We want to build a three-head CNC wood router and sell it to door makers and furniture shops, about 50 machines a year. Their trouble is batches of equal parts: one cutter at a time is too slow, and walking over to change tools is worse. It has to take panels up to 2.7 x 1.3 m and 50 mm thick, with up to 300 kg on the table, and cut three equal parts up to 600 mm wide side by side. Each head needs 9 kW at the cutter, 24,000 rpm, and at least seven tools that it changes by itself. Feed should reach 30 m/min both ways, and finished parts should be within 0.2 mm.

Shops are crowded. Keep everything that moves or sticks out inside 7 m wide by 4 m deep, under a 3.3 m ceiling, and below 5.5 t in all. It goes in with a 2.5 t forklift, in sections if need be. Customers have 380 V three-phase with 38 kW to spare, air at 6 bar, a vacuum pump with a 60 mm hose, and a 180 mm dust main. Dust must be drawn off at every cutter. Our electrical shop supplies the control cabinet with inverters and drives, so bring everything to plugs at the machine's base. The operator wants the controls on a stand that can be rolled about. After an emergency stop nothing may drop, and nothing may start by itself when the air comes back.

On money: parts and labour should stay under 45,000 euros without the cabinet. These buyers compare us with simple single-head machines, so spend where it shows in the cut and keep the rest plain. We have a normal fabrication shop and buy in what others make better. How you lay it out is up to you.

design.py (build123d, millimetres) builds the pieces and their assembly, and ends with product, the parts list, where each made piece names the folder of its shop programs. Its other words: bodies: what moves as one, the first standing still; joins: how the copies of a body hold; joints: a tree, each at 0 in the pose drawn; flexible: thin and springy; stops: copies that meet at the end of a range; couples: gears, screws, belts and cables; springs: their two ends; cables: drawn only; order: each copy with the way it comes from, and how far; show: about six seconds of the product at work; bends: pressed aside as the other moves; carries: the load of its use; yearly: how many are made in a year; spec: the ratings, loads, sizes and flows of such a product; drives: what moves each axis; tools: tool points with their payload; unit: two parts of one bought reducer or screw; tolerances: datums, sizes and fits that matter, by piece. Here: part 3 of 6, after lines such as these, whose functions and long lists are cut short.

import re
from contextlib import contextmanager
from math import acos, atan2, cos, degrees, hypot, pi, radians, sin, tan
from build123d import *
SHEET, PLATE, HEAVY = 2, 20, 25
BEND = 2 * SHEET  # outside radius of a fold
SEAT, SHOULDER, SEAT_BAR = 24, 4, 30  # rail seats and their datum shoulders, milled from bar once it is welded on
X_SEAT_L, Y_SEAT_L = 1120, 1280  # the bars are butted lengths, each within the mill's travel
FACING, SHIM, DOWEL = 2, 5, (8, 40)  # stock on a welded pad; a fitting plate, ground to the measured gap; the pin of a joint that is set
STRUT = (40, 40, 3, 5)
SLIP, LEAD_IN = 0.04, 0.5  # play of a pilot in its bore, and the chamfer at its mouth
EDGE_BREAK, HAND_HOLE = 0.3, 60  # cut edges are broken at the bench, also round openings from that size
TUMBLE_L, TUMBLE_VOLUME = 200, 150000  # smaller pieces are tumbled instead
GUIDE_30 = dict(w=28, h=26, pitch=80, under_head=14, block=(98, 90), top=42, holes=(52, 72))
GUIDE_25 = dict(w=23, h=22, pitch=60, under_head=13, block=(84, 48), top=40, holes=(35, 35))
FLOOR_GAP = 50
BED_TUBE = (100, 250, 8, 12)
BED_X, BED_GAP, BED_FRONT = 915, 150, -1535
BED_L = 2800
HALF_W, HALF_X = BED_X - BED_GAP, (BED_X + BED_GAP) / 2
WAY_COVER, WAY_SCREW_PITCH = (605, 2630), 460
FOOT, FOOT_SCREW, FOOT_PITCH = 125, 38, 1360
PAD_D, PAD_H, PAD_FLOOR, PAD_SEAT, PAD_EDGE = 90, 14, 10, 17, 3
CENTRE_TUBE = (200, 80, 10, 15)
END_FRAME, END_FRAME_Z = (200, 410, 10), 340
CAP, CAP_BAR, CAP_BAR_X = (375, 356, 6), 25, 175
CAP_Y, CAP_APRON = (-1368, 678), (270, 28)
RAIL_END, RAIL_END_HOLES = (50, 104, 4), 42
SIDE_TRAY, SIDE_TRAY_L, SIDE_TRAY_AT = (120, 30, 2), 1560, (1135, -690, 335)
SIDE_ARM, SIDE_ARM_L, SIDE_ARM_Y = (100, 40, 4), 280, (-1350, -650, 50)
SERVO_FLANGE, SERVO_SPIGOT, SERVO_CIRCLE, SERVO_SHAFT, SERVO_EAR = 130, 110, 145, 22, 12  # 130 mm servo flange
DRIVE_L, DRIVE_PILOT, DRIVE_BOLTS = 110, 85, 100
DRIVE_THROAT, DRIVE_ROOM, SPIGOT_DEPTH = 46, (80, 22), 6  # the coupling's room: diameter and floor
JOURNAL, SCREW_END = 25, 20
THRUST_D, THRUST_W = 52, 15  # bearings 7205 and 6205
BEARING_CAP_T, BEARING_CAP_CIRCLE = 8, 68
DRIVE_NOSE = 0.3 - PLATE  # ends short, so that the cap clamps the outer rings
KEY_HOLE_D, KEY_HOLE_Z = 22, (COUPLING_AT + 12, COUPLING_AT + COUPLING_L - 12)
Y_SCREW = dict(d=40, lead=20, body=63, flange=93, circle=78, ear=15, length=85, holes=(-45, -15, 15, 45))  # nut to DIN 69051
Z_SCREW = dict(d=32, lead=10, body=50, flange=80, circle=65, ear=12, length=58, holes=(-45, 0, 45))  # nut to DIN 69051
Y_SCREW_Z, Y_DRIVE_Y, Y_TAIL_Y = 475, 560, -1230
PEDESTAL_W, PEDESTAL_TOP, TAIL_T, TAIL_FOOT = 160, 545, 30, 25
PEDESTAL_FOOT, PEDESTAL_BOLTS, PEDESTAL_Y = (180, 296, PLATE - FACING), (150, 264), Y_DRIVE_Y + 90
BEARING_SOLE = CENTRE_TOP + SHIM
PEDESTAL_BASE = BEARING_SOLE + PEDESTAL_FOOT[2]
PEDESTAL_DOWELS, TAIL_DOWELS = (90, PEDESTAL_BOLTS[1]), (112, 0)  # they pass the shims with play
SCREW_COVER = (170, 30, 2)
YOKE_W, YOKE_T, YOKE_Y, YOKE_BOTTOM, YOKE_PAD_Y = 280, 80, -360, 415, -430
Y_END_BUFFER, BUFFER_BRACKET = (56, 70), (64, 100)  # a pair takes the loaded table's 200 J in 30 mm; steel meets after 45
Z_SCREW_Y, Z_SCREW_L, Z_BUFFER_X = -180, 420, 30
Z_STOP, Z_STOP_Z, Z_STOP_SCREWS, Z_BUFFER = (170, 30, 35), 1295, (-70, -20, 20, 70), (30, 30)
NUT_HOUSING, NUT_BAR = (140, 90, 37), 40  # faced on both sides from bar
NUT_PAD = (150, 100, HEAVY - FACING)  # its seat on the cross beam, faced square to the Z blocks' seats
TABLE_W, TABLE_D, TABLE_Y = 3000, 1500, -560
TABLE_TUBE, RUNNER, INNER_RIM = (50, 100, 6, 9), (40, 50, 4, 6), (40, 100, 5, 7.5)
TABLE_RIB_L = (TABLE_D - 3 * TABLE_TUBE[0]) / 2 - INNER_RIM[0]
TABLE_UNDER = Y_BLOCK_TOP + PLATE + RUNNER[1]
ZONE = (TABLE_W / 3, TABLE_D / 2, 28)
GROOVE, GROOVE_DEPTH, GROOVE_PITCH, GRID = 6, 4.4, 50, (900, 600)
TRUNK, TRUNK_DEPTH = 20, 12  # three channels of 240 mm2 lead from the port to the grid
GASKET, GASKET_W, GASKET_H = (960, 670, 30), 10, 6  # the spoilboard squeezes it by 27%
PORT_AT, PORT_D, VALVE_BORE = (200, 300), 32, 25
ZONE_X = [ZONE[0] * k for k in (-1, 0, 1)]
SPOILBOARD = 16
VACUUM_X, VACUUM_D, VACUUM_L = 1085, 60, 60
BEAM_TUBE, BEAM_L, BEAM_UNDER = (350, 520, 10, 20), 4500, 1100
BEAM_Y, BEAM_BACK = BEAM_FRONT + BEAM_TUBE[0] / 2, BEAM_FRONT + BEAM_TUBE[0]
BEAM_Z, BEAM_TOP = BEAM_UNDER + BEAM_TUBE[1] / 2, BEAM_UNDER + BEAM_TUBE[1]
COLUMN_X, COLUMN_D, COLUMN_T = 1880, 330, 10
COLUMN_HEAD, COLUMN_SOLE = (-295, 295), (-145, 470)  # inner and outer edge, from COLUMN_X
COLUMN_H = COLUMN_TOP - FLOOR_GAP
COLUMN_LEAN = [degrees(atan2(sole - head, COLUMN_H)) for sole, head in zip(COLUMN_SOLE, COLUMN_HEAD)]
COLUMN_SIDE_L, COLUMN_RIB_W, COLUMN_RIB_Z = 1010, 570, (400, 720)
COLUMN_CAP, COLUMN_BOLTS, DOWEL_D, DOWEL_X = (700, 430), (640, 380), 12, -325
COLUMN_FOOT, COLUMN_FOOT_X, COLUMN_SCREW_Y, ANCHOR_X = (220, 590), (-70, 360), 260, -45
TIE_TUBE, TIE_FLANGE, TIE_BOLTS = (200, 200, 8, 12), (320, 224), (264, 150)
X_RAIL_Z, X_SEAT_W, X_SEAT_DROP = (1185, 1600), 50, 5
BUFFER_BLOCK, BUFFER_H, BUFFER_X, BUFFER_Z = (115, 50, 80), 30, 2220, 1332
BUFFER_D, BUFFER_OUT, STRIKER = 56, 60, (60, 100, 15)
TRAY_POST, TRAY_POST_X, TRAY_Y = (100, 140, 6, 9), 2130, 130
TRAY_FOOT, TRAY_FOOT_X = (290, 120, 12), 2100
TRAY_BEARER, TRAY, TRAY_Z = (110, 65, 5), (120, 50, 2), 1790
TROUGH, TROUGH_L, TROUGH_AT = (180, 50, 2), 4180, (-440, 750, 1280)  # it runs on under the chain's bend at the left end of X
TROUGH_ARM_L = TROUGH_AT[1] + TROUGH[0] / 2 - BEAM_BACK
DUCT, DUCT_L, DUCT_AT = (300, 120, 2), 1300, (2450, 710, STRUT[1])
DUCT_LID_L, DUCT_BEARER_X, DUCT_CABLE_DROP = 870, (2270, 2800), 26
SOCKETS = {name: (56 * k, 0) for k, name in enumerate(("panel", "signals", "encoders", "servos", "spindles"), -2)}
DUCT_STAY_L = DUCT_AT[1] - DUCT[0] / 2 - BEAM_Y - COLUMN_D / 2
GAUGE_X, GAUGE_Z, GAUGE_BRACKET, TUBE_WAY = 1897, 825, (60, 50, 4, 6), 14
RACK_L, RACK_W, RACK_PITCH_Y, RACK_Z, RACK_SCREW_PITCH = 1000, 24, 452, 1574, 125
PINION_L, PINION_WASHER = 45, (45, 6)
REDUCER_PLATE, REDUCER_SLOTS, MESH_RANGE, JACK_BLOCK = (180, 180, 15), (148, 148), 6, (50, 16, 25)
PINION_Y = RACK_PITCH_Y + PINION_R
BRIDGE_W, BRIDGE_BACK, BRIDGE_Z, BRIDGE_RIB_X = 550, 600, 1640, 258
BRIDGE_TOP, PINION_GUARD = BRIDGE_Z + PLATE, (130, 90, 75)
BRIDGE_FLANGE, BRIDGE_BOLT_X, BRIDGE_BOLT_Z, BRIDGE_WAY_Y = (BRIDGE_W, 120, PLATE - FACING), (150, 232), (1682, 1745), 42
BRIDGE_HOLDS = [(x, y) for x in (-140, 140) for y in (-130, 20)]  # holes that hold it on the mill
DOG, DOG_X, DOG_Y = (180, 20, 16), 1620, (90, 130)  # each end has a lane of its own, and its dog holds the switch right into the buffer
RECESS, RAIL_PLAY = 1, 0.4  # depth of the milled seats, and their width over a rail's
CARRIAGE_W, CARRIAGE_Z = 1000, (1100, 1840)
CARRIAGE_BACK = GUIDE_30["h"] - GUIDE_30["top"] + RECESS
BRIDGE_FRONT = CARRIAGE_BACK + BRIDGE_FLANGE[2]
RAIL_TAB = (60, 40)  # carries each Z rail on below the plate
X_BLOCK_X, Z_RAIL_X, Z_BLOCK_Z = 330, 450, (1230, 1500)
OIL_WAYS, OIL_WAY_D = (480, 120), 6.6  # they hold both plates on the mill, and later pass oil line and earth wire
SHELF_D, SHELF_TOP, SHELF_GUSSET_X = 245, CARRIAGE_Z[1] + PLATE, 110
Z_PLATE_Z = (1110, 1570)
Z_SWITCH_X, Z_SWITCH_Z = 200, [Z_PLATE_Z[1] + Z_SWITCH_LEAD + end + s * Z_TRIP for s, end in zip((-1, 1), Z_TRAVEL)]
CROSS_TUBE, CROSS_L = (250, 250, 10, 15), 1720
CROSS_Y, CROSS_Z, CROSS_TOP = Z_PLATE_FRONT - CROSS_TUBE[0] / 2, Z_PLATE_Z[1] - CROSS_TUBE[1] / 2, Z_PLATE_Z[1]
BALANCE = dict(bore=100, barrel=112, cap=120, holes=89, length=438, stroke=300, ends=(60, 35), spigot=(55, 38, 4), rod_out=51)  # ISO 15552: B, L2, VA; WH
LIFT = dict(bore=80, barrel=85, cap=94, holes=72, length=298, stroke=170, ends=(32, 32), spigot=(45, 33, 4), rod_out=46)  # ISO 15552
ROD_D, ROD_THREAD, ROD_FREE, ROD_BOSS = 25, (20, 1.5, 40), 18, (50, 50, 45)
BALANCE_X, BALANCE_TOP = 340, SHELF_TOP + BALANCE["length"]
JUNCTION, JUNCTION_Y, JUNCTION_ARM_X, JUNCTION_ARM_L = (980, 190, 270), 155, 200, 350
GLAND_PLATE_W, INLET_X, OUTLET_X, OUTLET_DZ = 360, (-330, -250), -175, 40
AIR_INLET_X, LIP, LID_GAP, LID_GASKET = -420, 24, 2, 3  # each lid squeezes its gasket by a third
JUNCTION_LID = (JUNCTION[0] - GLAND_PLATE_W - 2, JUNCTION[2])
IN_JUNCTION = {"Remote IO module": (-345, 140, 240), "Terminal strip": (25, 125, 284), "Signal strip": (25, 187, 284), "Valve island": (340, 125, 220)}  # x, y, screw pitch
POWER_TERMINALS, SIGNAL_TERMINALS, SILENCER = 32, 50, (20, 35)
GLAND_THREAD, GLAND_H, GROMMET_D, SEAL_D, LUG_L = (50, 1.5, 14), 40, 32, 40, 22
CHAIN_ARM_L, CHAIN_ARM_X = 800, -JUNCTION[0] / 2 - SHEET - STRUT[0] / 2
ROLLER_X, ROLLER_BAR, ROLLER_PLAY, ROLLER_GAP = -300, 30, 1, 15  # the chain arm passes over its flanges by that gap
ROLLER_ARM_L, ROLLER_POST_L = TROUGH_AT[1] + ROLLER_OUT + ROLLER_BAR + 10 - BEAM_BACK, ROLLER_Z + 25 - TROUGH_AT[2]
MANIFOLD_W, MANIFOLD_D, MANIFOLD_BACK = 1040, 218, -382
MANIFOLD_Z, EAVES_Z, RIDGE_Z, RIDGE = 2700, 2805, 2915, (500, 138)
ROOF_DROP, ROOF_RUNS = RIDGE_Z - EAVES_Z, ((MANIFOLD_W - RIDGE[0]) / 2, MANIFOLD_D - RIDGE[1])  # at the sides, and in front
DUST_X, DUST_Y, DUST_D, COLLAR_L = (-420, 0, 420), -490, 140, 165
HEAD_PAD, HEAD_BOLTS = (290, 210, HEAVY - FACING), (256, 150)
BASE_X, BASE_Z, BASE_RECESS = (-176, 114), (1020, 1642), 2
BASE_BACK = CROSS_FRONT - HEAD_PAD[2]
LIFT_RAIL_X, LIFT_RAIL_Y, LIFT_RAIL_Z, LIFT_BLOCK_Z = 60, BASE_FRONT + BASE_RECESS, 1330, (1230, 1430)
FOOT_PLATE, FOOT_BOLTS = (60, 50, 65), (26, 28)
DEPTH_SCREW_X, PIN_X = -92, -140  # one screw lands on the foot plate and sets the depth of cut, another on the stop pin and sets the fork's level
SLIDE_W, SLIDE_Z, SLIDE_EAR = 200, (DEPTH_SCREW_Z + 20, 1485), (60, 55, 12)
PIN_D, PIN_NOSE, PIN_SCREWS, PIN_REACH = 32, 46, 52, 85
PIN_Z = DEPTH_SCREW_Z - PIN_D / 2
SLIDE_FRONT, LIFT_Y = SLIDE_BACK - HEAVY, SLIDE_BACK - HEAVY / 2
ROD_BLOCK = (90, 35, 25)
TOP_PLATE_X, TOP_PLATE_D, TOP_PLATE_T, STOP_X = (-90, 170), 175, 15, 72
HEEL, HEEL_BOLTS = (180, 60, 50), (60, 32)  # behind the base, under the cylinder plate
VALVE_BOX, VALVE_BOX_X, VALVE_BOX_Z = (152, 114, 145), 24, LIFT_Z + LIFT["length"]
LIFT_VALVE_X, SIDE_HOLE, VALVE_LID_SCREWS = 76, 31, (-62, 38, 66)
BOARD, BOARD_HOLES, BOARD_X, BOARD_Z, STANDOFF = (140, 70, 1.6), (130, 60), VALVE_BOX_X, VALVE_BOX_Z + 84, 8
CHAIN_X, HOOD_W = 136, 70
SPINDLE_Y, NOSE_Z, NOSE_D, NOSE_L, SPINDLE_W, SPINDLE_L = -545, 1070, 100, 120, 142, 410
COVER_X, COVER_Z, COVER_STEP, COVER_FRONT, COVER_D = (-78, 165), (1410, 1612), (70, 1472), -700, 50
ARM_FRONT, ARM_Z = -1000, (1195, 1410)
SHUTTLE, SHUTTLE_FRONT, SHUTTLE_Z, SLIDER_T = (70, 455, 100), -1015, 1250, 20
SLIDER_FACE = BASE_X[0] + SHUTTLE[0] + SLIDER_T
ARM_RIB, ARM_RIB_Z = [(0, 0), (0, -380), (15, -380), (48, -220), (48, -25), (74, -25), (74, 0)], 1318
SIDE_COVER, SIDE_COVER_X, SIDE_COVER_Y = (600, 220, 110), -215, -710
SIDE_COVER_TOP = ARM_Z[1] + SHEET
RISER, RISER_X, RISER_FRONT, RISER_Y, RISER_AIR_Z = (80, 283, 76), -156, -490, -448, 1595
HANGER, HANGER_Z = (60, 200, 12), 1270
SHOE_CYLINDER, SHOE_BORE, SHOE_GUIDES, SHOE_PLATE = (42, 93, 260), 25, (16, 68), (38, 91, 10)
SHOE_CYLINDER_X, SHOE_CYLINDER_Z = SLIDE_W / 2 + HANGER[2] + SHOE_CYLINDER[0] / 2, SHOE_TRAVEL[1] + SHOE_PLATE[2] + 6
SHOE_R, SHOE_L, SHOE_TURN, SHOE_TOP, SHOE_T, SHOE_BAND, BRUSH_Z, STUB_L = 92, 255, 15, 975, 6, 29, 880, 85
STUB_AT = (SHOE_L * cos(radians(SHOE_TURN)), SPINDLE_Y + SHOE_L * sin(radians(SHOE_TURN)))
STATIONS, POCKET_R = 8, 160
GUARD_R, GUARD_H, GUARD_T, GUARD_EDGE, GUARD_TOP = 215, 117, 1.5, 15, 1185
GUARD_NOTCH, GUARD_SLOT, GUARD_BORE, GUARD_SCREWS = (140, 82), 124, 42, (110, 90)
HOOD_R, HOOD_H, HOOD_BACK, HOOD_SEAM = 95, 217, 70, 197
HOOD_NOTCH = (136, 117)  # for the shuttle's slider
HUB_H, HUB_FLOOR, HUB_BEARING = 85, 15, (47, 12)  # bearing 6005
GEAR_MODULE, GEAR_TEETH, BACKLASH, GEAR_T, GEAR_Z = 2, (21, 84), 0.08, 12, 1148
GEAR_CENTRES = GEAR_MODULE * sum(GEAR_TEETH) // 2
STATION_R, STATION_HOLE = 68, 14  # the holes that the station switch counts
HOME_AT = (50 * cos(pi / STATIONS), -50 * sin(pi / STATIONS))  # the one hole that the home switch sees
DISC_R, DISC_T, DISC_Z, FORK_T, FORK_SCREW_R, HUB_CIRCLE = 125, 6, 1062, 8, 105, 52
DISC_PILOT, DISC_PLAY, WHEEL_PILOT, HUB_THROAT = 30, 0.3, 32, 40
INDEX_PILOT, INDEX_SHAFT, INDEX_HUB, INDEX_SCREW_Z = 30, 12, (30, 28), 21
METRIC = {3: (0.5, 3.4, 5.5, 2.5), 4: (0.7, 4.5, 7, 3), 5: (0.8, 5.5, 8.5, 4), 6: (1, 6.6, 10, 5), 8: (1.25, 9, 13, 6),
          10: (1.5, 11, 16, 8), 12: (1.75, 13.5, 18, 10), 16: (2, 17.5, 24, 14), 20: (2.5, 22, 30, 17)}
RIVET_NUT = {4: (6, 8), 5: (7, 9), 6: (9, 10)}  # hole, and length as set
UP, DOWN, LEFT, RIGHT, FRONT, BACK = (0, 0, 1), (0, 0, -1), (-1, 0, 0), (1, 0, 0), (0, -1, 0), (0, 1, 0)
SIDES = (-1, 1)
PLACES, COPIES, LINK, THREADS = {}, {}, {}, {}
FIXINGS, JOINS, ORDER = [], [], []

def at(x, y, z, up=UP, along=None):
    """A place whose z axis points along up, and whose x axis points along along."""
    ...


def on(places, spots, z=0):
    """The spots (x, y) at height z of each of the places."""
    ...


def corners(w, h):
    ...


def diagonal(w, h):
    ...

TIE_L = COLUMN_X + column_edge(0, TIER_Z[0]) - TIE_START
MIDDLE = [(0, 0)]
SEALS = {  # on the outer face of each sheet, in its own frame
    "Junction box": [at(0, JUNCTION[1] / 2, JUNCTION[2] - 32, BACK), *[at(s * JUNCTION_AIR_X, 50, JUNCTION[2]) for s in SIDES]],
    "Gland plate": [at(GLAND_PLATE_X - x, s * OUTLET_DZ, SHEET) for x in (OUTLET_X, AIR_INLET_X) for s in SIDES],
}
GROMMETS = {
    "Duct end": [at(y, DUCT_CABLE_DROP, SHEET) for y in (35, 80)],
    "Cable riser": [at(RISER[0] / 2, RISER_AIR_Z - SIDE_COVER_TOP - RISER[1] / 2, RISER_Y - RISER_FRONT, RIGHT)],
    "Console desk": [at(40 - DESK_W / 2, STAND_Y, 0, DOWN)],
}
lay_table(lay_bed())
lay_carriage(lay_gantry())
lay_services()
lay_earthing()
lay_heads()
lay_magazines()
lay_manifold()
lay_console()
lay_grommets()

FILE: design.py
# ---------------------------------------------------------------- Features that many pieces share
CUT = Mode.SUBTRACT
ON_BASE = (Align.CENTER, Align.CENTER, Align.MIN)


def block(x, y, z, mode=Mode.ADD):
    """A box; each size is a length about the origin, or (from, to)."""
    spans = [span if isinstance(span, tuple) else (-span / 2, span / 2) for span in (x, y, z)]
    with Locations(tuple((a + b) / 2 for a, b in spans)):
        Box(*(b - a for a, b in spans), mode=mode)


def barrel(d, z0, z1, mode=Mode.ADD):
    with Locations((0, 0, z0)):
        Cylinder(d / 2, z1 - z0, align=ON_BASE, mode=mode)


def hexagon(flats, z0, z1, mode=Mode.ADD):
    with BuildSketch(Plane.XY.offset(z0)) as outline:
        RegularPolygon(flats / 2, 6, major_radius=False)
    extrude(outline.sketch, z1 - z0, mode=mode)


def slab(w, h, t, corner=0, z=0, mode=Mode.ADD):
    with BuildSketch(Plane.XY.offset(z)) as outline:
        RectangleRounded(w, h, corner) if corner else Rectangle(w, h)
    extrude(outline.sketch, t, mode=mode)


def prism(points, t, z=0):
    with BuildSketch(Plane.XY.offset(z)) as outline:
        Polygon(*points, align=None)
    extrude(outline.sketch, t, dir=UP)


def turned(points):
    """A profile of (radius, z) revolved about Z."""
    with BuildSketch(Plane.XZ) as profile:
        Polygon(*points, align=None)
    revolve(profile.sketch, Axis.Z)


def bores(d, spots, z0=-1, z1=HEAVY + 1):
    with Locations(*spots):
        barrel(d, z0, z1, CUT)


def lead_in(d, z, way=UP, y=0):
    """Chamfers the mouth of a bore that opens that way."""
    with Locations(at(0, y, z, way)):
        Cone(d / 2, d / 2 + LEAD_IN, LEAD_IN, align=(Align.CENTER, Align.CENTER, Align.MAX), mode=CUT)


def tumbled(solid):
    return max(solid.bounding_box().size) <= TUMBLE_L and solid.volume < TUMBLE_VOLUME


def break_outline(builder):
    """Breaks a flat plate's outline and its large round openings on both faces."""
    if not tumbled(builder.part):
        bottom, *_, top = builder.faces().sort_by(Axis.Z)
        openings = [wire for face in (bottom, top) for wire in face.inner_wires() if len(wire.edges()) == 1 and wire.length > pi * HAND_HOLE]
        chamfer([edge for wire in (bottom.outer_wire(), top.outer_wire(), *openings) for edge in wire.edges()], EDGE_BREAK)


def break_ends(builder, mitres=(0, 0)):
    """Breaks the sawn ends of a section along X: a square end all round, a mitre at its tip."""
    if tumbled(builder.part):
        return
    for s, mitre in zip(SIDES, mitres):
        end = builder.edges().group_by(Axis.X)[0 if s < 0 else -1]
        if mitre:
            tip = end[0].center()
            split(bisect_by=Plane(tip - Vector(s * EDGE_BREAK, 0), z_dir=(-s, -tip.Y / abs(tip.Y), 0)))
        else:
            chamfer(end, EDGE_BREAK)


def break_rim(builder, size):
    """Breaks a formed sheet's cut edges on both faces."""
    if size:
        cuts = [face for face in builder.faces() if 2 * face.area < SHEET * face.outer_wire().length]
        chamfer([edge for face in cuts for edge in face.edges() if edge.length > 2 * BEND], size)


def box_tube(size, length, mitres=(0, 0)):
    """Rectangular tube along X; the length is that of its centre line, and a mitre moves an end by y x tan."""
    w, h, wall, corner = size
    with BuildSketch(Plane.YZ) as section:
        RectangleRounded(w, h, corner)
        RectangleRounded(w - 2 * wall, h - 2 * wall, corner - wall, mode=CUT)
    extrude(section.sketch, length / 2 + w, both=True)
    for s, mitre in zip(SIDES, mitres):
        split(bisect_by=Plane((s * length / 2, 0, 0), z_dir=(-s, s * tan(radians(mitre)), 0)))


def channel(size, length):
    """Channel along X, its back on z = 0."""
    w, h, wall = size
    with BuildSketch(Plane.YZ) as section:
        Rectangle(w, h, align=(Align.CENTER, Align.MIN))
        with Locations((0, wall)):
            Rectangle(w - 2 * wall, h, align=(Align.CENTER, Align.MIN), mode=CUT)
    extrude(section.sketch, length / 2, both=True)


def flange(a, b, length, angle=90, root=(0, 0), tip=None):
    """Folds a flange up from the edge a-b of a sheet on XY that lies left of it; root and tip widen the leg at a and b."""
    a, b, rise = Vector(*a), Vector(*b), Vector(UP)
    along, span = (b - a).normalized(), (b - a).length
    out, pivot, tip = along.cross(rise), a + rise * BEND, tip or root
    with BuildSketch(Plane(a, along, out)) as edge:
        Rectangle(span, SHEET, align=Align.MIN)
    revolve(edge.sketch, Axis(pivot, -along), angle)
    c, s = cos(radians(angle)), sin(radians(angle))
    inside = rise * c - out * s
    with BuildSketch(Plane(pivot - inside * BEND, out * c + rise * s, inside)) as leg:
        Polygon((0, -root[0]), (length, -tip[0]), (length, span + tip[1]), (0, span + root[1]), align=None)
    extrude(leg.sketch, SHEET, dir=inside)


def pan(w, d, **heights):
    """A sheet w x d outside, with flanges folded up on the sides that are named: front, right, back, left."""
    sides = ("front", "right", "back", "left")
    y0, x1, y1, x0 = (s * (size / 2 - BEND * (side in heights)) for side, size, s in zip(sides, (d, w, d, w), (-1, 1, 1, -1)))
    outline = [(x0, y0), (x1, y0), (x1, y1), (x0, y1)]
    prism(outline, SHEET)
    for k, side in enumerate(sides):
        if side in heights:
            closed = [(SHEET - 0.3) * (sides[(k + n) % 4] in heights) for n in SIDES]
            flange(outline[k], outline[(k + 1) % 4], heights[side] - BEND, root=closed)


def strip(points, width):
    """A sheet of that width along X, folded along an outside line of (y, z) that runs clockwise."""
    with BuildSketch(Plane.YZ) as section:
        with BuildLine():
            FilletPolyline(*points, radius=BEND)
            offset(amount=SHEET, side=Side.RIGHT)
        make_face()
    extrude(section.sketch, width / 2, both=True)


def lipped_box(size):
    """Floor, back and roof of a box that is open toward -Y, with a lip above and below for its lid."""
    w, d, h = size
    strip([(-d / 2, h - LIP), (-d / 2, h), (d / 2, h), (d / 2, 0), (-d / 2, 0), (-d / 2, LIP)], w)


def screw_holes(builder, piece):
    """Clearance holes, counterbores and tapped holes for all that the layout screws through or into this piece."""
    solid, patterns, seen = builder.part, {}, set()
    box = solid.bounding_box()
    THREADS[piece] = [thread for thread in THREADS.get(piece, []) if thread["male"]]
    for fixing in (f for f in FIXINGS if piece == f["into"] or piece in f["through"]):
        d, pitch, length = fixing["thread"]
        for seat in (place.inverse() * seat for place in PLACES[piece] for seat in fixing["seats"]):
            shank = Axis(seat.position, -Plane(seat).z_dir)
            ends = (shank.position, shank.position + shank.direction * length)
            key = tuple(round(v, 1) for end in ends for v in end)
            if key in seen or any(max(a, b) < lo or min(a, b) > hi for a, b, lo, hi in zip(*ends, box.min, box.max)):
                continue
            seen.add(key)
            if not pitch:
                steps = [(d, 0, length + d + 2)]
            elif piece != fixing["into"]:
                steps = [(METRIC[d][1] if d in METRIC else d + 1, 0, length)] + ([(METRIC[d][2] + 1, -d - 6, 0)] if fixing["sunk"] else [])
            elif fixing["rivet_nuts"]:
                steps = [(RIVET_NUT[d][0], fixing["rivet_nuts"], fixing["rivet_nuts"] + RIVET_NUT[d][1])]
            else:
                walls = sorted({round((p - shank.position).dot(shank.direction), 2) for p, _ in solid.find_intersection_points(shank)})
                mouth, far = [depth for depth in walls if depth > -0.1][:2]
                tapped = length + 2 * pitch
                steps = [(d, mouth, far)] if far < tapped + 3 * pitch + d / 2 else [(d, mouth, tapped), (round(d - pitch + 0.01, 1), tapped, tapped + 2 * pitch)]
                start, end = (tuple(round(v, 3) for v in shank.position + shank.direction * depth) for depth in steps[0][1:])
                THREADS[piece].append({"male": False, "d": d, "pitch": pitch, "from": start, "to": end})
            for step in steps:
                patterns.setdefault(step, []).append(seat)
    for (d, top, bottom), seats in patterns.items():
        with Locations(*seats):
            barrel(d, -bottom, -top, CUT)


def tube_piece(piece, size, length, mitres=(0, 0), holes=(), butted=False):
    """A length of tube; holes are (diameter, places on its wall). Butted ends lie wholly in a weld, and stay as sawn."""
    with BuildPart() as part:
        box_tube(size, length, mitres)
        if not butted:
            break_ends(part, mitres)
        for d, places in holes:
            bores(d, places, -size[2], 0)
        screw_holes(part, piece)
    return part.part


def channel_piece(piece, size, length):
    with BuildPart() as part:
        channel(size, length)
        break_ends(part)
        screw_holes(part, piece)
    return part.part


def plate_piece(piece, w, h, t, corner=0, holes=(), metal=True):
    """A rectangular plate or flat bar on XY; holes are (diameter, spots)."""
    with BuildPart() as part:
        slab(w, h, t, corner)
        for d, spots in holes:
            bores(d, spots, 0, t)
        if metal:
            break_outline(part)
        screw_holes(part, piece)
    return part.part


def entry_plate(piece, w, h, d, places):
    return plate_piece(piece, w, h, SHEET, 2, [(d, [(place.position.X, place.position.Y) for place in places])])


def seat_piece(piece, length, w, shoulder_y):
    """A seat for a rail or rack, which is pushed against the shoulder along its -Y edge."""
    with BuildPart() as part:
        slab(length, w, SEAT)
        block(length, (-w / 2, shoulder_y), (SEAT, SEAT + SHOULDER))
        screw_holes(part, piece)
    return part.part


def ring_piece(d, bore, length):
    with BuildPart() as part:
        barrel(d, 0, length)
        Hole(bore / 2)
    return part.part


def outline_piece(points, t):
    with BuildPart() as part:
        prism(points, t)
        break_outline(part)
    return part.part


# ---------------------------------------------------------------- Bed
FRAME_MITRES = (45, -45)


def make_bed_side_tube():
    return tube_piece("Bed side tube", BED_TUBE, BED_L - BED_TUBE[0], FRAME_MITRES)


def make_bed_end_tube():
    vent = (7, [at(0, BED_TUBE[0] / 2, 0, BACK)])
    return tube_piece("Bed end tube", BED_TUBE, HALF_W - BED_TUBE[0], FRAME_MITRES, [vent])


def make_bed_rib():
    return tube_piece("Bed rib", STRUT, HALF_W - 2 * BED_TUBE[0], butted=True)


def make_bed_tie():
    return tube_piece("Bed tie", BED_TUBE, 2 * BED_GAP, holes=[(7, [at(0, s * BED_TUBE[0] / 2, 0, (0, s, 0)) for s in SIDES])])


def make_centre_beam():
    return tube_piece("Centre beam", CENTRE_TUBE, BED_L - 2 * END_FRAME[2])


def make_centre_end_frame():
    with BuildPart() as part:
        with BuildSketch():
            Rectangle(*END_FRAME[:2])
            with Locations((0, 172)):
                Rectangle(2 * BED_GAP, 38)
            with Locations((0, (END_FRAME[1] + CAP_APRON[1]) / 2)):
                Rectangle(*CAP_APRON)
            with Locations((0, 128)):
                RectangleRounded(130, 110, 10, mode=CUT)  # hand hole to the screw
        extrude(amount=END_FRAME[2])
        break_outline(part)
        screw_holes(part, "Centre end frame")
    return part.part


def make_centre_end_cover():
    return plate_piece("Centre end cover", *END_FRAME[:2], SHEET, 3)


def make_y_rail_seat():
    return seat_piece("Y rail seat", Y_SEAT_L, 40, -GUIDE_30["w"] / 2)


def make_rail_end_plate():
    return plate_piece("Rail end plate", *RAIL_END, 3, [(8, diagonal(0, RAIL_END_HOLES))])


def make_buffer_bracket():
    return plate_piece("Buffer bracket", *BUFFER_BRACKET, HEAVY)


def make_cap_bar():
    return plate_piece("Cap bar", 300, CAP_BAR, CAP_BAR)


def make_centre_cap():
    return plate_piece("Centre cap", *CAP, 4)


def make_way_cover():
    return plate_piece("Way cover", *WAY_COVER, SHEET, 4)


def make_side_tray_arm():
    w, h, wall = SIDE_ARM
    with BuildPart() as part:
        with BuildSketch(Plane.YZ):
            Polygon((0, 0), (w, 0), (w, wall), (wall, wall), (wall, h), (0, h), align=None)
        extrude(amount=SIDE_ARM_L / 2, both=True)
        break_ends(part)
    return part.part


def make_side_tray():
    return channel_piece("Side tray", SIDE_TRAY, SIDE_TRAY_L)


def make_tie_pad():
    return plate_piece("Tie pad", *TIE_FLANGE, HEAVY, 10)


def make_bed_foot():
    return plate_piece("Bed foot", FOOT, FOOT, HEAVY, 6)


def make_levelling_pad():
    with BuildPart() as part:
        barrel(PAD_D, 0, PAD_H)
        chamfer(part.edges().sort_by(Axis.Z)[-1], PAD_EDGE)
        barrel(PAD_SEAT, PAD_FLOOR, PAD_H, CUT)
    return part.part


# ---------------------------------------------------------------- Screw drives
def make_y_bearing_plate():
    with BuildPart() as part:
        block(PEDESTAL_W, (PEDESTAL_BASE - Y_SCREW_Z, PEDESTAL_TOP - Y_SCREW_Z), (0, PLATE))
        break_outline(part)
        Hole(DRIVE_PILOT / 2)
        lead_in(DRIVE_PILOT, 0, DOWN)
        screw_holes(part, "Y bearing plate")
    return part.part


def make_bearing_gusset():
    return outline_piece([(0, 0), (200, 0), (200, 15), (15, 110), (0, 110)], COLUMN_T)


def make_pedestal_foot():
    return plate_piece("Pedestal foot", *PEDESTAL_FOOT, 6)


def make_pedestal_shim():
    return plate_piece("Pedestal shim", *PEDESTAL_FOOT[:2], SHIM, 6, [(120, MIDDLE), (DOWEL[0] + 2, diagonal(*PEDESTAL_DOWELS))])


def make_tail_shim():
    return plate_piece("Tail shim", PEDESTAL_FOOT[0], TAIL_T, SHIM, 2, [(DOWEL[0] + 2, diagonal(*TAIL_DOWELS))])


def make_tail_block():
    sole, top = BEARING_SOLE - Y_SCREW_Z, PEDESTAL_TOP - Y_SCREW_Z
    with BuildPart() as part:
        with BuildSketch() as outline:
            with Locations((0, sole)):
                Rectangle(PEDESTAL_FOOT[0], TAIL_FOOT, align=(Align.CENTER, Align.MIN))
                Rectangle(80, top - sole, align=(Align.CENTER, Align.MIN))
            fillet(outline.vertices().group_by(Axis.Y)[1].sort_by(Axis.X)[1:3], 11)
        extrude(amount=TAIL_T)
        Hole(THRUST_D / 2)  # the 6205 bearing floats in it
        lead_in(THRUST_D, TAIL_T)
        screw_holes(part, "Tail block")
    return part.part


def make_nut_yoke():
    roof = PEDESTAL_TOP - Y_SCREW_Z
    with BuildPart() as part:
        with BuildSketch():
            with Locations((0, YOKE_BOTTOM - Y_SCREW_Z)):
                Rectangle(YOKE_W, TABLE_UNDER - PLATE - SHIM - YOKE_BOTTOM, align=(Align.CENTER, Align.MIN))
            with Locations((0, roof + 3)):  # the screw cover passes through
                Rectangle(SCREW_COVER[0], 30, mode=CUT)
            with Locations((0, roof - 11)), GridLocations(SCREW_COVER[0], 0, 2, 1):
                SlotOverall(58, 30, rotation=90, mode=CUT)
        extrude(amount=YOKE_T)
        Hole(Y_SCREW["body"] / 2)
        lead_in(Y_SCREW["body"], YOKE_T)
        screw_holes(part, "Nut yoke")
    return part.part


def make_yoke_shim():
    return plate_piece("Yoke shim", YOKE_W, YOKE_T, SHIM, 2)


def make_drive_housing():
    shoulder = 2 * THRUST_W - PLATE
    with BuildPart() as part:
        slab(SERVO_FLANGE, SERVO_FLANGE, DRIVE_L)
        barrel(DRIVE_PILOT - SLIP, DRIVE_NOSE, 0)
        barrel(THRUST_D, -PLATE, shoulder, CUT)
        Hole(DRIVE_THROAT / 2)
        barrel(*DRIVE_ROOM, DRIVE_L, CUT)
        barrel(SERVO_SPIGOT, DRIVE_L - SPIGOT_DEPTH, DRIVE_L, CUT)
        lead_in(SERVO_SPIGOT, DRIVE_L)
        lead_in(THRUST_D, DRIVE_NOSE, DOWN)
        clamp_screws = [at(SERVO_FLANGE / 2, 0, z, RIGHT) for z in KEY_HOLE_Z]
        bores(KEY_HOLE_D, clamp_screws, -SERVO_FLANGE / 2, 0)
        screw_holes(part, "Drive housing")
    return part.part


def make_bearing_cap():
    with BuildPart() as part:
        barrel(DRIVE_PILOT - 3, 0, BEARING_CAP_T)
        Hole(21.5)
        screw_holes(part, "Bearing cap")
    return part.part


def make_screw_cover():
    return channel_piece("Screw cover", SCREW_COVER, Y_DRIVE_Y - Y_TAIL_Y + TAIL_T)


def make_nut_housing():
    with BuildPart() as part:
        slab(*NUT_HOUSING)
        Hole(Z_SCREW["body"] / 2)
        lead_in(Z_SCREW["body"], NUT_HOUSING[2])
        screw_holes(part, "Nut housing")
    return part.part


# ---------------------------------------------------------------- Table
def make_table_rim():
    return tube_piece("Table rim", TABLE_TUBE, TABLE_W - TABLE_TUBE[0], FRAME_MITRES)


def make_inner_rim():
    return tube_piece("Inner rim", INNER_RIM, TABLE_W - 2 * TABLE_TUBE[0], holes=[(7, [at(0, 0, -INNER_RIM[1] / 2, DOWN)])], butted=True)


def make_table_end():
    return tube_piece("Table end", TABLE_TUBE, TABLE_D - TABLE_TUBE[0], FRAME_MITRES)


def make_vacuum_header():
    """The frame's middle tube leads the vacuum to the six zone valves"""
    side = TABLE_TUBE[0] / 2
    ports = [at(x + s * PORT_AT[0], -s * side, 0, (0, -s, 0)) for s in SIDES for x in ZONE_X]
    return tube_piece("Vacuum header", TABLE_TUBE, TABLE_W - 2 * TABLE_TUBE[0], holes=[(VALVE_BORE, ports), (50, [at(VACUUM_X, -side, 0, FRONT)])], butted=True)


def make_vacuum_stub():
    return ring_piece(VACUUM_D, VACUUM_D - 6, VACUUM_L)


def make_table_rib():
    return tube_piece("Table rib", TABLE_TUBE, TABLE_RIB_L, holes=[(7, [at(0, TABLE_TUBE[0] / 2, 0, BACK)])], butted=True)


def make_table_runner():
    return tube_piece("Table runner", RUNNER, TABLE_D - 30)


def make_block_pad():
    return plate_piece("Block pad", 100, 110, PLATE - SHIM, 6)


def make_block_shim():
    return plate_piece("Block shim", 76, GUIDE_30["block"][1] + 6, SHIM, 4)


def make_yoke_pad():
    return plate_piece("Yoke pad", YOKE_W, 330, PLATE, 20)


def make_vacuum_plate():
    with BuildPart() as part:
        slab(ZONE[0] - 1, ZONE[1] - 1, ZONE[2])
        screw_holes(part, "Vacuum plate")
        bores(PORT_D, [PORT_AT], 0, ZONE[2])
        with BuildSketch(Plane.XY.offset(ZONE[2])):
            RectangleRounded(GASKET[0] + GASKET_W, GASKET[1] + GASKET_W, GASKET[2] + GASKET_W / 2)
            RectangleRounded(GASKET[0] - GASKET_W, GASKET[1] - GASKET_W, GASKET[2] - GASKET_W / 2, mode=CUT)
            with GridLocations(GROOVE_PITCH, 0, GRID[0] // GROOVE_PITCH + 1, 1):
                SlotCenterToCenter(GRID[1], GROOVE, rotation=90)
        extrude(amount=-GROOVE_DEPTH, mode=CUT)
        with GridLocations(0, GROOVE_PITCH, 1, GRID[1] // GROOVE_PITCH + 1):
            block(GRID[0], GROOVE, (ZONE[2] - GROOVE_DEPTH, ZONE[2]), CUT)
        with BuildSketch(Plane.XY.offset(ZONE[2])):
            with Locations((0, PORT_AT[1])):
                SlotCenterToCenter(GRID[0], TRUNK)
            with Locations((PORT_AT[0], 0)):
                SlotCenterToCenter(GRID[1], TRUNK, rotation=90)
        extrude(amount=-TRUNK_DEPTH, mode=CUT)
    return part.part


def make_spoilboard():
    return plate_piece("Spoilboard", ZONE[0] - 1, TABLE_D, SPOILBOARD, metal=False)


# ---------------------------------------------------------------- Columns and beam
def make_column_face():
    return outline_piece([(COLUMN_SOLE[0], 0), (COLUMN_SOLE[1], 0), (COLUMN_HEAD[1], COLUMN_H), (COLUMN_HEAD[0], COLUMN_H)], COLUMN_T)


def make_gauge_column_face():
    with BuildPart() as part:
        add(make_column_face())
        bores(TUBE_WAY + 1, [(GAUGE_X - COLUMN_X, GAUGE_Z - 8 - FLOOR_GAP)])
    return part.part


def make_column_side():
    return plate_piece("Column side", COLUMN_SIDE_L, COLUMN_D - 2 * COLUMN_T, COLUMN_T)


def make_column_rib():
    return plate_piece("Column rib", COLUMN_RIB_W, COLUMN_D - 2 * COLUMN_T, COLUMN_T, 15, [(160, MIDDLE)])


def make_column_cap():
    return plate_piece("Column cap", *COLUMN_CAP, PLATE, 6, [(DOWEL_D, [(DOWEL_X, 0)])])


def make_column_foot():
    with BuildPart() as part:
        slab(*COLUMN_FOOT, HEAVY, 6)
        break_outline(part)
        with Locations(*[at(ANCHOR_X, s * COLUMN_SCREW_Y, z, way) for s in SIDES for z, way in ((HEAVY, UP), (0, DOWN))]):
            CounterSinkHole(METRIC[16][1] / 2, METRIC[16][1] / 2 + LEAD_IN, counter_sink_angle=90)
        screw_holes(part, "Column foot")
    return part.part


def make_column_tie():
    return tube_piece("Column tie", TIE_TUBE, TIE_L, (0, -COLUMN_LEAN[0]), butted=True)


def make_tie_flange():
    return plate_piece("Tie flange", *TIE_FLANGE, PLATE, 10, [(120, MIDDLE)])


def make_beam():
    return tube_piece("Beam", BEAM_TUBE, BEAM_L)


def make_beam_diaphragm():
    w, h, wall, corner = BEAM_TUBE
    return plate_piece("Beam diaphragm", w - 2 * wall, h - 2 * wall, wall, corner, [(80, MIDDLE)])


def make_beam_pad():
    return plate_piece("Beam pad", *COLUMN_CAP, HEAVY, 6, [(DOWEL_D, [(DOWEL_X, 0)])])


def make_x_rail_seat():
    return seat_piece("X rail seat", X_SEAT_L, X_SEAT_W, X_SEAT_DROP - GUIDE_30["w"] / 2)


def make_rack_seat():
    return seat_piece("Rack seat", RACK_L, X_SEAT_W, RACK_PITCH_Y + 2 - RACK_W - BEAM_BACK - X_SEAT_W / 2)


def make_switch_dog():
    return plate_piece("Switch dog", *DOG)


def make_buffer_block():
    with BuildPart() as part:
        slab(*BUFFER_BLOCK)
        chamfer(part.edges(), EDGE_BREAK)
        screw_holes(part, "Buffer block")
    return part.part


def make_trough_arm():
    return outline_piece([(0, 0), (0, -100), (TROUGH_ARM_L, -25), (TROUGH_ARM_L, 0)], COLUMN_T)


def make_chain_trough():
    return channel_piece("Chain trough", TROUGH, TROUGH_L)


def make_roller_arm():
    return plate_piece("Roller arm", ROLLER_ARM_L, ROLLER_BAR, ROLLER_BAR)


def make_roller_post():
    return plate_piece("Roller post", ROLLER_POST_L, ROLLER_BAR, ROLLER_BAR)


def make_tray_foot():
    return plate_piece("Tray foot", *TRAY_FOOT, 6)


def make_tray_post():
    return tube_piece("Tray post", TRAY_POST, TRAY_Z - TRAY_BEARER[2] - BEAM_TOP - TRAY_FOOT[2])


def make_tray_gusset():
    with BuildPart() as part:
        with BuildSketch() as outline:
            Rectangle(75, 86, align=Align.MIN)
            fillet(outline.vertices().group_by(Axis.X)[-1].sort_by(Axis.Y)[-1], 65)
        extrude(amount=COLUMN_T)
    return part.part


def make_tray_bearer():
    return channel_piece("Tray bearer", TRAY_BEARER, BEAM_L)


def make_cable_tray():
    return channel_piece("Cable tray", TRAY, BEAM_L)


def make_gauge_bracket():
    return tube_piece("Gauge bracket", GAUGE_BRACKET, 125, holes=[(TUBE_WAY, [at(0, GAUGE_BRACKET[0] / 2, -8, BACK)])])


def make_air_unit_pad():
    return plate_piece("Air unit pad", 260, 60, COLUMN_T, 6)


def make_duct_stay():
    return tube_piece("Duct stay", STRUT, DUCT_STAY_L)


def make_floor_duct():
    return channel_piece("Floor duct", DUCT, DUCT_L)


def make_duct_bearer():
    return tube_piece("Duct bearer", STRUT, DUCT[0] - 2 * DUCT[2])


def make_duct_lid():
    return plate_piece("Duct lid", DUCT_LID_L, DUCT[0], SHEET, 3)


def make_duct_end():
    return entry_plate("Duct end", *DUCT[:2], GROMMET_D, GROMMETS["Duct end"])


def make_connector_plate():
    with BuildPart() as part:
        with BuildSketch():
            RectangleRounded(DUCT[0], DUCT[1], 2)
            with Locations(*SOCKETS.values()):
                RectangleRounded(36, 86, 3, mode=CUT)  # cut-out of a size 16B connector
        extrude(amount=SHEET)
        break_outline(part)
        screw_holes(part, "Connector plate")
    return part.part

# ---------------------------------------------------------------- Carriage and Z slide
def make_carriage_plate():
    h, middle = CARRIAGE_Z[1] - CARRIAGE_Z[0], sum(CARRIAGE_Z) / 2
    with BuildPart() as part:
        slab(CARRIAGE_W, h, HEAVY)
        with GridLocations(2 * Z_RAIL_X, 0, 2, 1):
            block(RAIL_TAB[0], (-h / 2 - RAIL_TAB[1], 0), (0, HEAVY))
        break_outline(part)
        with GridLocations(2 * Z_RAIL_X, 0, 2, 1):
            block(GUIDE_30["w"] + RAIL_PLAY, h + 2 * RAIL_TAB[1], (HEAVY - RECESS, HEAVY), CUT)
        with Locations(*[(0, z - middle) for z in X_RAIL_Z]):
            block(CARRIAGE_W, GUIDE_30["block"][1] + 2, (0, RECESS), CUT)
        bores(OIL_WAY_D, corners(*OIL_WAYS))
        screw_holes(part, "Carriage plate")
    return part.part


def make_striker_plate():
    return plate_piece("Striker plate", *STRIKER, 4)


def make_z_stop_block():
    return plate_piece("Z stop block", *Z_STOP)


def make_carriage_shelf():
    back = CARRIAGE_BACK - Z_SCREW_Y
    with BuildPart() as part:
        block(CARRIAGE_W, (back - SHELF_D, back), (0, PLATE))
        break_outline(part)
        Hole(DRIVE_PILOT / 2)
        lead_in(DRIVE_PILOT, PLATE)
        bores(BALANCE["spigot"][0] + 1, [(s * BALANCE_X, 0) for s in SIDES])
        screw_holes(part, "Carriage shelf")
    return part.part


def make_shelf_gusset():
    return outline_piece([(0, 0), (-210, 0), (-210, -20), (-30, -90), (0, -90)], PLATE)


def make_motor_bridge():
    with BuildPart() as part:
        block(BRIDGE_W, (BRIDGE_FRONT - PINION_Y, BRIDGE_BACK - PINION_Y), (0, PLATE))
        fillet(part.edges().filter_by(Axis.Z).group_by(Axis.Y)[-1], 40)
        Hole(SERVO_CIRCLE / 2 + 15)
        with BuildSketch(), GridLocations(*REDUCER_SLOTS, 2, 2):
            SlotCenterToCenter(MESH_RANGE, METRIC[10][1], rotation=90)
        extrude(amount=PLATE, mode=CUT)
        bores(150, [(s * 150, -290) for s in SIDES])
        break_outline(part)
        bores(36, [(s * 200, BRIDGE_WAY_Y - PINION_Y) for s in SIDES])
        bores(OIL_WAY_D, BRIDGE_HOLDS)
        screw_holes(part, "Motor bridge")
    return part.part


def make_bridge_flange():
    return plate_piece("Bridge flange", *BRIDGE_FLANGE, 4, [(16, [(Z_SWITCH_X, Z_SWITCH_Z[1] - BRIDGE_Z - BRIDGE_FLANGE[1] / 2)])])


def make_pinion_washer():
    return ring_piece(PINION_WASHER[0], METRIC[12][1], PINION_WASHER[1])


def make_reducer_plate():
    with BuildPart() as part:
        slab(*REDUCER_PLATE, 6)
        break_outline(part)
        Hole(SERVO_SPIGOT / 2)
        lead_in(SERVO_SPIGOT, REDUCER_PLATE[2])
        screw_holes(part, "Reducer plate")
    return part.part


def make_jack_block():
    return plate_piece("Jack block", *JACK_BLOCK)


def make_pinion_guard():
    w, d, h = PINION_GUARD
    with BuildPart() as part:
        pan(w, d, left=h, right=h, back=h)
        with GridLocations(w - SHEET, 0, 2, 1):
            block(SHEET, (-d / 2 - 52, -d / 2), (h - 22, h))
    return part.part


def make_bridge_rib():
    return outline_piece([(0, 0), (480, 0), (480, 15), (240, 55), (55, 55), (10, 95), (0, 95)], COLUMN_T)


def make_junction_box_arm():
    return tube_piece("Junction box arm", STRUT, JUNCTION_ARM_L)


def make_junction_box(edge=EDGE_BREAK):
    with BuildPart() as part:
        lipped_box(JUNCTION)
        break_rim(part, edge)
        bores(SEAL_D, SEALS["Junction box"], -SHEET, 0)
        x, y, _ = IN_JUNCTION["Valve island"]
        bores(SILENCER[0] + 2, [(-x, JUNCTION_Y - y)], 0, SHEET)
        screw_holes(part, "Junction box")
    return part.part


def make_junction_box_end():
    return plate_piece("Junction box end", JUNCTION[1], JUNCTION[2], SHEET, BEND)


def make_gland_plate():
    return entry_plate("Gland plate", GLAND_PLATE_W, JUNCTION[2], SEAL_D, SEALS["Gland plate"])


def make_lid_lip():
    return plate_piece("Lid lip", LIP, JUNCTION[2] - 2 * LIP, SHEET)


def make_junction_box_lid():
    return plate_piece("Junction box lid", *JUNCTION_LID, SHEET, 4)


def make_chain_arm():
    return tube_piece("Chain arm", STRUT, CHAIN_ARM_L)


def make_z_plate():
    h = Z_PLATE_Z[1] - Z_PLATE_Z[0]
    with BuildPart() as part:
        slab(CARRIAGE_W, h, HEAVY)
        break_outline(part)
        with GridLocations(2 * Z_RAIL_X, 0, 2, 1):
            block(CARRIAGE_W - 2 * Z_RAIL_X, h, (0, RECESS), CUT)
        bores(OIL_WAY_D, corners(*OIL_WAYS))
        screw_holes(part, "Z plate")
    return part.part


def make_cross_beam():
    side = CROSS_TUBE[0] / 2
    keyholes = [at(i * Z_RAIL_X + x, s * side, Z_BLOCK_Z[1] - CROSS_Z + z, (0, s, 0)) for i in SIDES for s in SIDES for z, x in corners(*GUIDE_30["holes"])]
    screw_way = [at(0, Z_SCREW_Y - CROSS_Y, s * side, (0, 0, s)) for s in SIDES]
    return tube_piece("Cross beam", CROSS_TUBE, CROSS_L, holes=[(22, keyholes), (40, screw_way)])


def make_cross_beam_end():
    w, h, wall, corner = CROSS_TUBE
    return plate_piece("Cross beam end", w - 2 * wall, h - 2 * wall, 6, corner)


def make_head_pad():
    return plate_piece("Head pad", *HEAD_PAD, 10, [(140, MIDDLE)])


def make_rod_boss():
    return plate_piece("Rod boss", *ROD_BOSS)


def make_nut_pad():
    return plate_piece("Nut pad", *NUT_PAD, 10, [(Z_SCREW["body"] + 4, MIDDLE)])


# ---------------------------------------------------------------- Heads
def make_head_base():
    h = BASE_Z[1] - BASE_Z[0]
    with BuildPart() as part:
        block(BASE_X, (0, h), (0, HEAVY))
        with GridLocations(2 * LIFT_RAIL_X, 0, 2, 1):
            block(GUIDE_25["w"] + RAIL_PLAY, (0, h), (HEAVY - BASE_RECESS, HEAVY), CUT)
        bores(PIN_NOSE, [(PIN_X, PIN_Z - BASE_Z[0])])
        screw_holes(part, "Head base")
    return part.part


def make_head_slide():
    w, h, corner = SLIDE_EAR
    with BuildPart() as part:
        with BuildSketch() as outline:
            Rectangle(SLIDE_W, SLIDE_Z[1] - SLIDE_Z[0], align=(Align.CENTER, Align.MIN))
            Rectangle(SLIDE_W / 2 + w, h, align=(Align.MAX, Align.MIN))
            fillet(outline.vertices().group_by(Axis.Y)[1].sort_by(Axis.X)[-1], corner)
        extrude(amount=HEAVY)
        screw_holes(part, "Head slide")
    return part.part


def make_heel_block():
    return plate_piece("Heel block", *HEEL)


def make_rod_block():
    return plate_piece("Rod block", *ROD_BLOCK)


def make_cylinder_plate():
    back = BASE_BACK + HEEL[2] - LIFT_Y
    with BuildPart() as part:
        block(TOP_PLATE_X, (back - TOP_PLATE_D, back), (0, TOP_PLATE_T))
        fillet(part.edges().filter_by(Axis.Z), 6)
        break_outline(part)
        Hole(LIFT["spigot"][0] / 2 + 0.5)
        bores(GROMMET_D, [(CHAIN_X, 0)])
        screw_holes(part, "Cylinder plate")
    return part.part


def make_spindle_cover(edge=EDGE_BREAK):
    """Lies on its face, so that x runs the other way."""
    right, left, h = -COVER_X[1] + BEND, -COVER_X[0] - BEND, COVER_Z[1] - COVER_Z[0]
    step_x, step_z = -COVER_STEP[0], COVER_STEP[1] - COVER_Z[0]
    with BuildPart() as part:
        prism([(step_x, 0), (left, 0), (left, h), (right, h), (right, step_z), (step_x, step_z)], SHEET)
        flange((left, 0), (left, h), COVER_D - BEND)
        flange((right, h), (right, step_z), COVER_D - BEND)
        break_rim(part, edge)
        screw_holes(part, "Spindle cover")
    return part.part


def make_valve_box():
    with BuildPart() as part:
        lipped_box(VALVE_BOX)
        wall = at(BOARD_X - VALVE_BOX_X, VALVE_BOX[1] / 2, BOARD_Z - VALVE_BOX_Z, FRONT)
        bores(4.2, on([wall], corners(*BOARD_HOLES)), 0, SHEET)
        bores(LIFT["spigot"][0] + 1, [(-VALVE_BOX_X, 0)], 0, SHEET)
        screw_holes(part, "Valve box")
    return part.part


def make_valve_box_side():
    return plate_piece("Valve box side", *VALVE_BOX[1:], SHEET, BEND, [(SEAL_D, [(0, SIDE_HOLE)])])


def make_valve_box_lid():
    return plate_piece("Valve box lid", VALVE_BOX[0] + 1.5 * SHEET, VALVE_BOX[2], SHEET, 4)


def make_chain_hood():
    front, top, bevel = VALVE_BOX[1] / 2 + 6, VALVE_BOX[2] - BEND, 26
    outline = [(-40, 0), (front, 0), (front, top - bevel), (front - bevel, top), (-40, top)]
    with BuildPart() as part:
        prism(outline, SHEET)
        for a, b in zip(outline[1:], outline[2:]):
            relief = (Vector(b) - Vector(a)).normalized()
            flange(Vector(a) + relief, Vector(b) - relief, HOOD_W - BEND)
    return part.part


def make_valve_board():
    return plate_piece("Valve board", *BOARD, metal=False)


def make_shoe_lid():
    stub = (STUB_AT[0], STUB_AT[1] - SPINDLE_Y)
    with BuildPart() as part:
        with BuildSketch():
            SlotCenterPoint((stub[0] / 2, stub[1] / 2), stub, 2 * SHOE_R)
            with Locations((SHOE_CYLINDER_X, LIFT_Y - SPINDLE_Y)):
                RectangleRounded(*SHOE_PLATE[:2], 4)
            Circle(NOSE_D / 2 + 2, mode=CUT)
            with Locations(stub):
                Circle(DUST_D / 2 - 4, mode=CUT)
        extrude(amount=SHOE_T)
        break_outline(part)
        screw_holes(part, "Shoe lid")
    return part.part


def make_shoe_band():
    """One half of the skirt, rolled to a U."""
    with BuildPart() as part:
        with BuildSketch():
            SlotCenterToCenter(SHOE_L, 2 * SHOE_R)
            SlotCenterToCenter(SHOE_L, 2 * (SHOE_R - SHEET), mode=CUT)
        extrude(amount=SHOE_BAND)
        split(bisect_by=Plane.YZ.offset(0.5))
        screw_holes(part, "Shoe band")
    return part.part


def make_shoe_stub():
    return ring_piece(DUST_D, DUST_D - 2 * SHEET, STUB_L)


def make_shoe_hanger():
    return plate_piece("Shoe hanger", *HANGER)


def make_foot_plate():
    """Stops the slide at cutting depth."""
    return plate_piece("Foot plate", *FOOT_PLATE)


# ---------------------------------------------------------------- Magazines
def make_magazine_arm():
    length, h = BASE_BACK - ARM_FRONT, ARM_Z[1] - ARM_Z[0]
    with BuildPart() as part:
        block((-length, 0), (0, h), (0, PLATE))
        break_outline(part)
        screw_holes(part, "Magazine arm")
    return part.part


def make_arm_rib():
    with BuildPart() as part:
        with BuildSketch() as outline:
            Polygon(*ARM_RIB, align=None)
            fillet(outline.vertices().sort_by_distance((*ARM_RIB[4], 0))[0], 10.5)
        extrude(amount=PLATE)
        screw_holes(part, "Arm rib")
    return part.part


def make_side_cover(edge=EDGE_BREAK):
    length, h, w = SIDE_COVER
    with BuildPart() as part:
        pan(length, h, left=w, back=w)
        notch = SHUTTLE_Z + SHUTTLE[2] / 2 + 3 - (SIDE_COVER_TOP - h / 2)
        block((-length / 2, SHEET - length / 2), (-h / 2, notch), (BASE_X[0] - SIDE_COVER_X - 3, w), CUT)
        break_rim(part, edge)
        bores(GROMMET_D, [at(RISER_Y - SIDE_COVER_Y, h / 2, RISER_X - SIDE_COVER_X, BACK)], -SHEET, 0)
        screw_holes(part, "Side cover")
    return part.part


def make_cable_riser(edge=EDGE_BREAK):
    w, h, d = RISER
    with BuildPart() as part:
        pan(w, h, left=d, right=d, back=d)
        break_rim(part, edge)
        bores(GROMMET_D, GROMMETS["Cable riser"], -SHEET, 0)
        screw_holes(part, "Cable riser")
    return part.part


def make_magazine_housing():
    r = HOOD_R - SHEET
    with BuildPart() as part:
        block(2 * r, (-GEAR_CENTRES, HOOD_BACK - 10), (0, HUB_FLOOR))
        with Locations((0, -GEAR_CENTRES)):
            barrel(2 * r, 0, HUB_FLOOR)
            Hole(INDEX_PILOT / 2)
        with BuildSketch() as tower:
            Circle(34)
            with Locations((SLIDER_FACE, 0)):
                Rectangle(16, 116, align=(Align.MIN, Align.CENTER))
                Rectangle(-SLIDER_FACE, 40, align=(Align.MIN, Align.CENTER))
            fillet([v for v in tower.vertices() if abs(abs(v.Y) - 20) < 0.01], 12)
        extrude(amount=HUB_H)
        Hole(HUB_THROAT / 2)
        barrel(HUB_BEARING[0], 0, HUB_BEARING[1], CUT)
        barrel(HUB_BEARING[0], HUB_H - HUB_BEARING[1], HUB_H, CUT)
        lead_in(HUB_BEARING[0], HUB_H)
        lead_in(HUB_BEARING[0], 0, DOWN)
        lead_in(INDEX_PILOT, HUB_FLOOR, y=-GEAR_CENTRES)
        screw_holes(part, "Magazine housing")
    return part.part


def make_magazine_shaft():
    wheel, bearing = GEAR_Z - DISC_Z, GUARD_TOP - DISC_Z
    with BuildPart() as part:
        barrel(DISC_PILOT - DISC_PLAY, 0, DISC_T)
        barrel(HUB_CIRCLE + 14, DISC_T, wheel)
        barrel(WHEEL_PILOT - SLIP, wheel, bearing)
        barrel(JOURNAL, bearing, bearing + HUB_H + 14)
        chamfer(part.edges().filter_by(GeomType.CIRCLE).sort_by(Axis.Z)[-1], 1)
        screw_holes(part, "Magazine shaft")
    return part.part


def make_bearing_spacer():
    return ring_piece(WHEEL_PILOT, JOURNAL + 1, HUB_H - 2 * HUB_BEARING[1])


def make_magazine_disc():
    with BuildPart() as part:
        barrel(2 * DISC_R, 0, DISC_T)
        break_outline(part)
        Hole(DISC_PILOT / 2)
        with PolarLocations(64, STATIONS, 180 / STATIONS):
            Hole(17)
        screw_holes(part, "Magazine disc")
    return part.part


def spur_gear(teeth):
    """Involute teeth of 20 degrees to ISO 53, the first on +X."""
    pitch = GEAR_MODULE * teeth / 2
    base, root, tip = pitch * cos(radians(20)), pitch - 1.25 * GEAR_MODULE, pitch + GEAR_MODULE

    def involute(r):
        angle = acos(min(base / r, 1))
        return tan(angle) - angle

    def flank(tooth, side, r):
        angle = 2 * pi * tooth / teeth + side * (pi / 2 / teeth - BACKLASH / 2 / pitch + involute(pitch) - involute(r))
        return r * cos(angle), r * sin(angle)

    edges = []
    for k in range(teeth):
        for s in SIDES:
            edges.append(Edge.make_three_point_arc(*(flank(k, s, r) for r in (max(base, root), pitch, tip))))
            if root < base:
                edges.append(Edge.make_line(flank(k, s, root), flank(k, s, base)))
        edges += [Edge.make_line(flank(k, -1, tip), flank(k, 1, tip)), Edge.make_line(flank(k, 1, root), flank(k + 1, -1, root))]
    extrude(Face(Wire(edges)), GEAR_T, dir=UP)


def make_magazine_gear():
    with BuildPart() as part:
        spur_gear(GEAR_TEETH[1])
        Hole(WHEEL_PILOT / 2)
        lead_in(WHEEL_PILOT, 0, DOWN)
        with PolarLocations(STATION_R, STATIONS):
            Hole(STATION_HOLE / 2)
        bores(STATION_HOLE, [HOME_AT])
        screw_holes(part, "Magazine gear")
    return part.part


def make_index_pinion():
    with BuildPart() as part:
        spur_gear(GEAR_TEETH[0])
        barrel(INDEX_HUB[0], GEAR_T, INDEX_HUB[1])
        Hole(INDEX_SHAFT / 2)
        screw_holes(part, "Index pinion")
        bores(6, [at(0, 0, INDEX_SCREW_Z, LEFT)], 0, INDEX_SHAFT / 2)
    return part.part


def make_magazine_guard():
    """A spun cup, open side up: a notch to load the forks, and a slot for the spindle's nose."""
    rim = GUARD_H - GUARD_T
    with BuildPart() as part:
        barrel(2 * GUARD_R, -GUARD_T, rim)
        fillet(part.edges().sort_by(Axis.Z)[0], GUARD_EDGE)
        offset(amount=-GUARD_T, openings=part.faces().sort_by(Axis.Z)[-1])
        block(GUARD_NOTCH[0], (0, GUARD_R), (rim - GUARD_NOTCH[1], rim), CUT)
        break_rim(part, EDGE_BREAK)
        with BuildSketch(Plane.XY.offset(-GUARD_T)):
            SlotCenterPoint((0, -GUARD_R), (0, -POCKET_R), GUARD_SLOT)
        extrude(amount=GUARD_H, mode=CUT)
        bores(GUARD_BORE, [(0, 0), (0, GEAR_CENTRES)], -GUARD_T, 0)
        screw_holes(part, "Magazine guard")
    return part.part


def hood_outline(inset=0, back=HOOD_BACK):
    with BuildSketch() as outline:
        with Locations((0, -GEAR_CENTRES)):
            Circle(HOOD_R - inset)
            Rectangle(2 * (HOOD_R - inset), GEAR_CENTRES + back, align=(Align.CENTER, Align.MIN))
    return outline.sketch


def hood_crown(inset, back=HOOD_BACK):
    """The roof's outside (inset 0) or inside, as a solid."""
    with BuildPart() as part:
        extrude(hood_outline(inset, back), HOOD_H - HOOD_SEAM - inset)
        fillet(part.edges().group_by(Axis.Z)[-1].sort_by(Axis.Y)[:-1], GUARD_EDGE - inset)
    return part.part


def make_hood_wall():
    with BuildPart() as part:
        extrude(hood_outline(), HOOD_SEAM)
        extrude(hood_outline(SHEET), HOOD_SEAM, mode=CUT)
        block((-HOOD_R, 0), (HOOD_BACK - HOOD_NOTCH[0], HOOD_BACK), (0, HOOD_NOTCH[1]), CUT)
        screw_holes(part, "Hood wall")
    return part.part


def make_hood_roof():
    with BuildPart() as part:
        add(hood_crown(0))
        add(hood_crown(SHEET), mode=CUT)
    return part.part


# ---------------------------------------------------------------- Dust manifold
def make_manifold_pan(edge=EDGE_BREAK):
    """Its walls end under the roof's inner edge, for a corner weld."""
    side, front = (round(EAVES_Z - MANIFOLD_Z - SHEET * cos(atan2(ROOF_DROP, run)), 1) for run in ROOF_RUNS)
    with BuildPart() as part:
        pan(MANIFOLD_W, MANIFOLD_D, left=side, right=side, front=front)
        break_rim(part, edge)
        bores(DUST_D - 8, [(x, DUST_Y - MANIFOLD_BACK + MANIFOLD_D / 2) for x in DUST_X], 0, SHEET)
        screw_holes(part, "Manifold pan")
    return part.part
